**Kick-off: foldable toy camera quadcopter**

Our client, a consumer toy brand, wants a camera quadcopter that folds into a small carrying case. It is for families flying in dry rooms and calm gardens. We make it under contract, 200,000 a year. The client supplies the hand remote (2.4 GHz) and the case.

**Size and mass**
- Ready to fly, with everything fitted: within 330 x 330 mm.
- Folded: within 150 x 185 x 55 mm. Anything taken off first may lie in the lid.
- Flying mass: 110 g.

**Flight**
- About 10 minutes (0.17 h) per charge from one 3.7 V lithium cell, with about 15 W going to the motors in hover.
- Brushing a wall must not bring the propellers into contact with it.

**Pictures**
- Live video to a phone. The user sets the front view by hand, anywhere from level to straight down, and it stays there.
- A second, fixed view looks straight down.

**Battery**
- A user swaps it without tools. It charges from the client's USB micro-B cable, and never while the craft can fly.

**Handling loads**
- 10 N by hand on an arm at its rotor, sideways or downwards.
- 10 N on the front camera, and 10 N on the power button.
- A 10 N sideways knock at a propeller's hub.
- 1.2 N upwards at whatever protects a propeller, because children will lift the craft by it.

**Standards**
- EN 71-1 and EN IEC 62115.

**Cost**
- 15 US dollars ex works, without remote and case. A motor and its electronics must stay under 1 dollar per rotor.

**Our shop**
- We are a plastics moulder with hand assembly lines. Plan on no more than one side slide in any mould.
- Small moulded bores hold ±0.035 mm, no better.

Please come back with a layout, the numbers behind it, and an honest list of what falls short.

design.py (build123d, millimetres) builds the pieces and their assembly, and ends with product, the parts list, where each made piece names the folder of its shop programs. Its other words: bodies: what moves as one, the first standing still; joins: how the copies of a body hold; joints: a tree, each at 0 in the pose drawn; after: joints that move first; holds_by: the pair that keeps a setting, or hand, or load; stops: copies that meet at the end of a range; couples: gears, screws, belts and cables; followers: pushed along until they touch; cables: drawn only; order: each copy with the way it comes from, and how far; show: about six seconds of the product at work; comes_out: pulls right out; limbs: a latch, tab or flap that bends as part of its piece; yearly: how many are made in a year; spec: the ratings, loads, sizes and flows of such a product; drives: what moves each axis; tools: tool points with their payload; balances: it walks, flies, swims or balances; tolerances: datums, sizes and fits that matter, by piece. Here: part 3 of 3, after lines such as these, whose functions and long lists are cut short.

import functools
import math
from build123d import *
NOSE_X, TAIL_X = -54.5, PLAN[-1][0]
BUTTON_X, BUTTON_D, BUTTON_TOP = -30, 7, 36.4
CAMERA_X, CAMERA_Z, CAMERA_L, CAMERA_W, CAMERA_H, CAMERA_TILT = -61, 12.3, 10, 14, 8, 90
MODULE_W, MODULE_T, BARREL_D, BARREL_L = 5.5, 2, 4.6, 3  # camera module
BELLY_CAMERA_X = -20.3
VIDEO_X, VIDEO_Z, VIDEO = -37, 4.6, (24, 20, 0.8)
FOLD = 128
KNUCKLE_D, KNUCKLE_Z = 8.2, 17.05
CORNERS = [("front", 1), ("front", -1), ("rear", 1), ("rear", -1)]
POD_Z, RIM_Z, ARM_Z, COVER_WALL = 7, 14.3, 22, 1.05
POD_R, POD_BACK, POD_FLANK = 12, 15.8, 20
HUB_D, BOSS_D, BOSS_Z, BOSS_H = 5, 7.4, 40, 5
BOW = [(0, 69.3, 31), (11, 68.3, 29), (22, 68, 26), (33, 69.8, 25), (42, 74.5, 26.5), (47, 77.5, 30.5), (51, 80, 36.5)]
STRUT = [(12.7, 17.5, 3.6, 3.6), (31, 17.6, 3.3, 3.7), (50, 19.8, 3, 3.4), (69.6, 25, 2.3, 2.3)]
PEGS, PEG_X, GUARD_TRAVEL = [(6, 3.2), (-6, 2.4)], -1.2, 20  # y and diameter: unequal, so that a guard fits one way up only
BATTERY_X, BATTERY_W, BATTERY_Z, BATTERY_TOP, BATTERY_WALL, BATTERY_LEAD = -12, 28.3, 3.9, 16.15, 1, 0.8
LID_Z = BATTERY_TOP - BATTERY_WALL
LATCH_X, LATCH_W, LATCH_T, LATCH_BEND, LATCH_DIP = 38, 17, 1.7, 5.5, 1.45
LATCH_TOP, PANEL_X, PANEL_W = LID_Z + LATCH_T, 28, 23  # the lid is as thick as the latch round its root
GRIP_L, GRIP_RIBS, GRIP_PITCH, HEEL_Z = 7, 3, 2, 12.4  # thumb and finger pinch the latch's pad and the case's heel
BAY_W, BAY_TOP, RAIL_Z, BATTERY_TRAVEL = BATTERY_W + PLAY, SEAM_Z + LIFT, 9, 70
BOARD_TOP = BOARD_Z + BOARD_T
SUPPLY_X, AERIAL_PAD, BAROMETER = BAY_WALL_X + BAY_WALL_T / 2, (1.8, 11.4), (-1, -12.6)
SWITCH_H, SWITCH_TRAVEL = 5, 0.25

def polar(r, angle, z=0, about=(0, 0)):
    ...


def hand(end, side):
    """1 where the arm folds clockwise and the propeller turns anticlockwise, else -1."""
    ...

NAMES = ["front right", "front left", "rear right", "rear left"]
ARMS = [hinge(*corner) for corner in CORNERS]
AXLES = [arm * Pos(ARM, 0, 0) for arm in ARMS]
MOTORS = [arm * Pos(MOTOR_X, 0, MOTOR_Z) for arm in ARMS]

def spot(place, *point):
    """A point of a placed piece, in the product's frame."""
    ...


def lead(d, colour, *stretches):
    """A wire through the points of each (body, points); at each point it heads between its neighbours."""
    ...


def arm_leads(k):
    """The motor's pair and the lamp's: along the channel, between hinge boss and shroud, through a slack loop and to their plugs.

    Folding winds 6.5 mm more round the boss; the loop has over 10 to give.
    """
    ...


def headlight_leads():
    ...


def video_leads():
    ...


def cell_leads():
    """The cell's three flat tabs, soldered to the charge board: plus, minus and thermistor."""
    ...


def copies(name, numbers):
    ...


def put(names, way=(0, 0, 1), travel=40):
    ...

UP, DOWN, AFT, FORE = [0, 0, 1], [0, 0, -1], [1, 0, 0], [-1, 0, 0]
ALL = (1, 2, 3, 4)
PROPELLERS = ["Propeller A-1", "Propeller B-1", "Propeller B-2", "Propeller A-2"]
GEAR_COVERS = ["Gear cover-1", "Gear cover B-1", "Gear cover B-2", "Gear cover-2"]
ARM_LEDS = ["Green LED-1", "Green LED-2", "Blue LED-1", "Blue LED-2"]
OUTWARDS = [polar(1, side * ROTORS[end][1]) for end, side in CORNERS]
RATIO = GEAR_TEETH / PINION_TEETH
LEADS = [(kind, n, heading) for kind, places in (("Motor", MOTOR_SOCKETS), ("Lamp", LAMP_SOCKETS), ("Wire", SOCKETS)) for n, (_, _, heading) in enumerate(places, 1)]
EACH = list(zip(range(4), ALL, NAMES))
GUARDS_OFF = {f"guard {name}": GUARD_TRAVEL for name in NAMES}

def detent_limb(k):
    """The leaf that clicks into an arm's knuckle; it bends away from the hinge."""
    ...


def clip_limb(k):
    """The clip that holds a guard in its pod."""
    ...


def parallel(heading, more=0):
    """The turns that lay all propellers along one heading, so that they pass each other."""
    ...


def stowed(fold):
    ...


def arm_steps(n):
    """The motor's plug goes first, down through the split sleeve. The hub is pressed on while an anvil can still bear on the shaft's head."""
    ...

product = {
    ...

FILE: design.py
    "joins": [
        *[[f"{a}-{n}", f"{b}-{n}", "press"] for n in ALL for a, b in (("Motor can", "Arm"), ("Lower bush", "Arm"), ("Upper bush", "Arm"), ("Pinion", "Motor shaft"), ("Spur gear", "Rotor shaft"), ("Propeller hub", "Rotor shaft"))],
        *[[ARM_LEDS[k], GEAR_COVERS[k], "glue"] for k, _, _ in EACH],
        *[join for n, lens in ((1, "Right lens-1"), (2, "Left lens-1")) for join in ([lens, "Nose-1", "glue"], [f"White LED-{n}", lens, "glue"])],
        ["Camera half-1", "Camera half-2", "glue"], ["Camera module-1", "Camera half-1", "glue"], ["Camera module-2", "Lower shell-1", "glue"],
        *[[name, "Lower shell-1", "glue"] for name in copies("Camera pad", (1, 2))], ["Video board-1", "Lower shell-1", "glue"],
        ["Battery lid-1", "Battery case-1", "weld"], ["Cell-1", "Battery case-1", "glue"], ["Battery socket-1", "Battery case-1", "glue"],
        ["Battery socket-1", "Charge board-1", "solder"], ["Charge socket-1", "Charge board-1", "solder"], ["Battery plug-1", "Flight board-1", "solder"],
        *[join for kind, n, _ in LEADS for join in ([f"{kind} socket-{n}", "Flight board-1", "solder"], [f"{kind} plug-{n}", f"{kind} socket-{n}", "press"])],
        ["Power switch-1", "Flight board-1", "solder"], ["Barometer-1", "Flight board-1", "solder"], ["Barometer ring-1", "Flight board-1", "glue"], ["Barometer foam-1", "Barometer ring-1", "glue"],
        *[[name, "Lower shell-1", "glue"] for name in copies("Foot", ALL)],
    ],
    "joints": [
        *[{"name": f"fold {name}", "type": "hinge", "on": "body", "moves": f"arm {name}", "at": spot(ARMS[k], 0, 0, KNUCKLE_Z), "axis": [0, 0, -hand(*CORNERS[k])], "range": [0, FOLD],
           "after": {**GUARDS_OFF, **parallel(90)}, "holds_by": [f"detent {name}", f"Arm-{n}"]} for k, n, name in EACH],
        *[{"name": f"rotor {name}", "type": "hinge", "on": f"arm {name}", "moves": f"rotor {name}", "at": spot(AXLES[k], 0, 0, ARM_Z), "axis": [0, 0, hand(*CORNERS[k])]} for k, n, name in EACH],
        *[{"name": f"motor {name}", "type": "hinge", "on": f"arm {name}", "moves": f"armature {name}", "at": spot(MOTORS[k], 0, 0, 0), "axis": [0, 0, hand(*CORNERS[k])]} for k, n, name in EACH],
        *[{"name": f"guard {name}", "type": "slide", "on": "body", "moves": f"guard {name}", "at": spot(AXLES[k], POD_R, 0, STRUT[0][1]), "axis": OUTWARDS[k], "range": [0, GUARD_TRAVEL], "comes_out": True,
           "holds_by": [f"clip {name}", f"Arm-{n}"]} for k, n, name in EACH],
        {"name": "camera tilt", "type": "hinge", "on": "body", "moves": "camera", "at": [CAMERA_X, 0, CAMERA_Z], "axis": [0, -1, 0], "range": [0, CAMERA_TILT], "holds_by": ["Camera half-1", "Camera pad-1"]},
        {"name": "battery", "type": "slide", "on": "body", "moves": "battery", "at": [BATTERY_X, 0, BATTERY_Z], "axis": AFT, "range": [0, BATTERY_TRAVEL], "comes_out": True, "after": {"battery latch": LATCH_BEND},
         "holds_by": ["battery latch", "Frame-1"]},
        {"name": "power button", "type": "slide", "on": "body", "moves": "button", "at": [BUTTON_X, 0, BUTTON_TOP], "axis": DOWN, "range": [0, SWITCH_TRAVEL], "holds_by": ["Switch plunger-1", "Power switch-1"]},
    ],
    "limbs": [
        *[limb(k) for limb in (detent_limb, clip_limb) for k in range(4)],
        {"name": "battery latch", "of": "Battery lid-1", "box": [[LATCH_X + 1, -LATCH_W / 2 - 0.3, LID_Z - 0.3], [TAIL_X + GRIP_L + 1, LATCH_W / 2 + 0.3, LATCH_TOP + 2]], "at": [LATCH_X + 1, 0, LID_Z + LATCH_T / 2], "axis": [0, 1, 0], "range": [0, LATCH_BEND]},
    ],
    "followers": [{"joint": f"{limb} {name}", "between": [f"{limb} {name}", f"Arm-{n}"], "toward": -1} for limb in ("detent", "clip") for k, n, name in EACH],
    "stops": [*[{"joint": f"fold {name}", "at": at, "between": [f"Arm-{n}", "Frame-1"]} for k, n, name in EACH for at in (0, FOLD)],
              {"joint": "camera tilt", "at": 0, "between": ["Camera half-1", "Nose-1"]}, {"joint": "camera tilt", "at": CAMERA_TILT, "between": ["Camera half-1", "Lower shell-1"]},
              {"joint": "battery latch", "at": LATCH_BEND, "between": ["battery latch", "Battery case-1"]}],
    "couples": [{"follows": f"motor {name}", "drive": f"rotor {name}", "ratio": -RATIO, "between": [f"Pinion-{n}", f"Spur gear-{n}"]} for k, n, name in EACH],
    # The motor is taken as 0.68 mN m per ampere and 0.76 ohm, the gears as 90%, and the blades as a thrust coefficient of 0.17;
    # cell, protection and plug as 36 milliohms, and each motor's lead, plug, switch and shunt as 55.
    # Hover: 5600 rpm, 3.3 mN m, 1.25 A. Flat out on a full cell: 6850 rpm, 4.9 mN m, 1.8 A and 0.46 N, so that four lift 1.5 times the weight.
    # That falls to 1.2 times at 3.7 V, where U1 warns and then lands the craft.
    # Rated is 1.4 A, which the motor bears for a whole flight; peak is its stall, 4.9 A.
    "drives": [{"joint": f"rotor {name}", "by": [f"Motor can-{n}", f"Motor shaft-{n}"], "rated": 0.0038, "peak": 0.014, "speed": 40000, "brake": False} for k, n, name in EACH],
    "tools": [{"on": "Camera module-1", "at": [CAMERA_X - CAMERA_L, 0, CAMERA_Z], "payload_kg": 0}],
    # Rails
    #   VBUS  5 V, 0.3 A: the pack's USB receptacle, with the pack out of the craft; feeds the charger on the charge board, which reads the cell's thermistor and lights its lamp
    #   VBAT  3.7 V, 7.4 A flat out and under 20 A with all rotors blocked: cell and protection board (short circuit, overcharge, deep discharge), tabs, charge board,
    #         battery socket, and battery plug J1 on the flight board; feeds motors, lamps and video board
    #   3V0   3.0 V, 0.05 A: regulator U5 on the flight board; feeds controller U1, motion sensor U2, barometer U3 and radio U4
    # Loads and inputs
    #   Motors, 1.8 A each flat out and 4.9 A stalled: Q1 to Q4 with freewheel diodes and 8 milliohm shunts, sockets J2 to J5, 26 AWG
    #   Arm lamps, 10 mA each: Q5 and a resistor each, sockets J6 to J9, 30 AWG; headlights likewise, by J10
    #   Video board, 0.2 A: J11 carries VBAT, switched by Q6, ground and the serial pair; each camera hangs on it by its ribbon
    #   Power button SW1, the radio's stop command, and a shunt that shows half as much again as its throttle should draw for 0.2 s (a blocked rotor):
    #   U1 drops all gates, which resistors then hold low. There are no brakes, encoders or fans.
    "cables": [
        *[wire for k in range(4) for wire in arm_leads(k)], *headlight_leads(), *video_leads(), *cell_leads(),
        lead(0.3, "orange", ("camera", [(CAMERA_X + MODULE_T + BARREL_L + 0.3 - CAMERA_L, 0, CAMERA_Z), (CAMERA_X + 3.6, 0, CAMERA_Z)]),
             ("body", [(-55, 0, CAMERA_Z + 0.6), (-52.8, 0, CAMERA_Z + 2.4), (-50.6, 0, CAMERA_Z + 3.4), (-49, 0, CAMERA_Z + 1.4), (-50, 0, 10.5), (-51, 0, 7.8), (-49.8, 0, 6.1), (VIDEO_X - 11, 0, 6)])),
        lead(0.3, "orange", ("body", [(BELLY_CAMERA_X - MODULE_W / 2, 0, 8), (-23.6, 0, 7.9), (-24.4, 0, 7), (-25.3, 0, 6.1), (VIDEO_X + 11, 0, 6)])),
        # Two quarter-wave aerials, which end in the air
        lead(0.6, "grey", ("body", [(*AERIAL_PAD, BOARD_TOP), (*AERIAL_PAD, BOARD_TOP + 1), (AERIAL_PAD[0] + 1, AERIAL_PAD[1] - 1, BOARD_TOP + 4), (AERIAL_PAD[0] + 6, 4, BOARD_TOP + 5.5), (AERIAL_PAD[0] + 12, 0, BOARD_TOP + 5.5), (AERIAL_PAD[0] + 23, 0, BOARD_TOP + 5.5)])),
        lead(0.6, "grey", ("body", [(-28, 8.5, VIDEO_Z + VIDEO[2]), (-28, 8.5, 7), (-27, 10, 9), (-22, 14.5, 9.5), (-12, 16.8, 9.5), (-2, 17, 9.5)])),
    ],
    "order": [
        {"put": ["Lower shell-1"]},
        {"group": "camera", "steps": [{"put": ["Camera half-1"]}, put("Camera module-1", (0, 1, 0), 10), put("Camera half-2", (0, 1, 0), 10)]},
        {"group": "nose", "steps": [{"put": ["Nose-1"]}, put(["Right lens-1", "Left lens-1"], AFT, 20), put(copies("White LED", (1, 2)), AFT, 10), put("@camera", AFT, 20)]},
        put(copies("Camera pad", (1, 2)), FORE, 6), put("@nose", FORE, 15), put(copies("Nose screw", (1, 2)), UP, 25),
        put(["Video board-1", "Camera module-2"]),
        *[step for n in ALL for step in arm_steps(n)],
        *[put(f"@arm {n}", UP, 25) for n in ALL],
        put("Frame-1"), put(copies("Hinge screw", ALL), DOWN, 25),
        {"group": "board", "steps": [{"put": ["Flight board-1"]}, put([f"{kind} socket-{n}" for kind, n, _ in LEADS], UP, 8), put(["Power switch-1", "Switch plunger-1"], UP, 8), put("Barometer-1", UP, 8),
                                     put("Battery plug-1", DOWN, 8), put("Barometer ring-1", UP, 8), put("Barometer foam-1", UP, 8)]},
        put("@board", UP, 25), put(copies("Board screw", (1, 2)), UP, 25),
        *[put(f"{kind} plug-{n}", polar(1, heading), 7) for kind, n, heading in LEADS],
        {"group": "roof", "steps": [{"put": ["Top cover-1"]}, put("Power button-1", DOWN, 20)]},  # the body is closed upside down
        put("@roof", UP, 25), put(copies("Body screw", ALL), DOWN, 32), put(copies("Foot", ALL), DOWN, 5),
        put(PROPELLERS, UP, 15), put(copies("Propeller screw", ALL), UP, 12),
        {"group": "charger", "steps": [{"put": ["Charge board-1"]}, put(["Charge socket-1", "Battery socket-1"], UP, 8)]},
        {"group": "battery", "steps": [{"put": ["Battery case-1"]}, put("Cell-1", UP, 15), put("@charger", UP, 15), put("Battery lid-1", UP, 5)]},
        put("@battery", AFT, BATTERY_TRAVEL),
        *[put(f"Guard-{n}", OUTWARDS[k], GUARD_TRAVEL) for k, n, _ in EACH],
    ],
    "show": [
        {"move": {"power button": SWITCH_TRAVEL}, "seconds": 0.2}, {"move": {"power button": 0}, "light": True, "seconds": 0.2},
        {"move": {"camera tilt": 60}, "seconds": 0.5},
        {"move": stowed(0), "seconds": 2.5, "steady": True},
        {"move": {"camera tilt": 0, **GUARDS_OFF}, "seconds": 0.6},
        {"move": stowed(FOLD), "seconds": 1.2}, {"move": stowed(0), "seconds": 1},
        {"move": {f"guard {name}": 0 for name in NAMES}, "seconds": 0.4},
    ],
    "spec": {"grams": 110, "volts": 3.7, "watts": 15, "run_hours": 0.17,
             # A hand on the arms, the camera and the button; a knock on a hub; the whole craft lifted by one guard
             "loads": [{"joint": "fold front right", "newtons": 10}, {"joint": "fold rear right", "newtons": 10}, {"joint": "camera tilt", "newtons": 10},
                       {"on": "Arm-1", "newtons": 10, "way": DOWN, "at": spot(AXLES[0], 0, 0, ARM_Z)}, {"on": "Power button-1", "newtons": 10, "way": DOWN},
                       {"on": "Propeller hub-1", "newtons": 10, "way": AFT, "at": spot(AXLES[0], 0, 0, BOSS_Z)},
                       {"on": "Guard-1", "newtons": 1.2, "way": UP, "at": spot(AXLES[0], BOW[0][1], 0, BOW[0][2])}]},
}
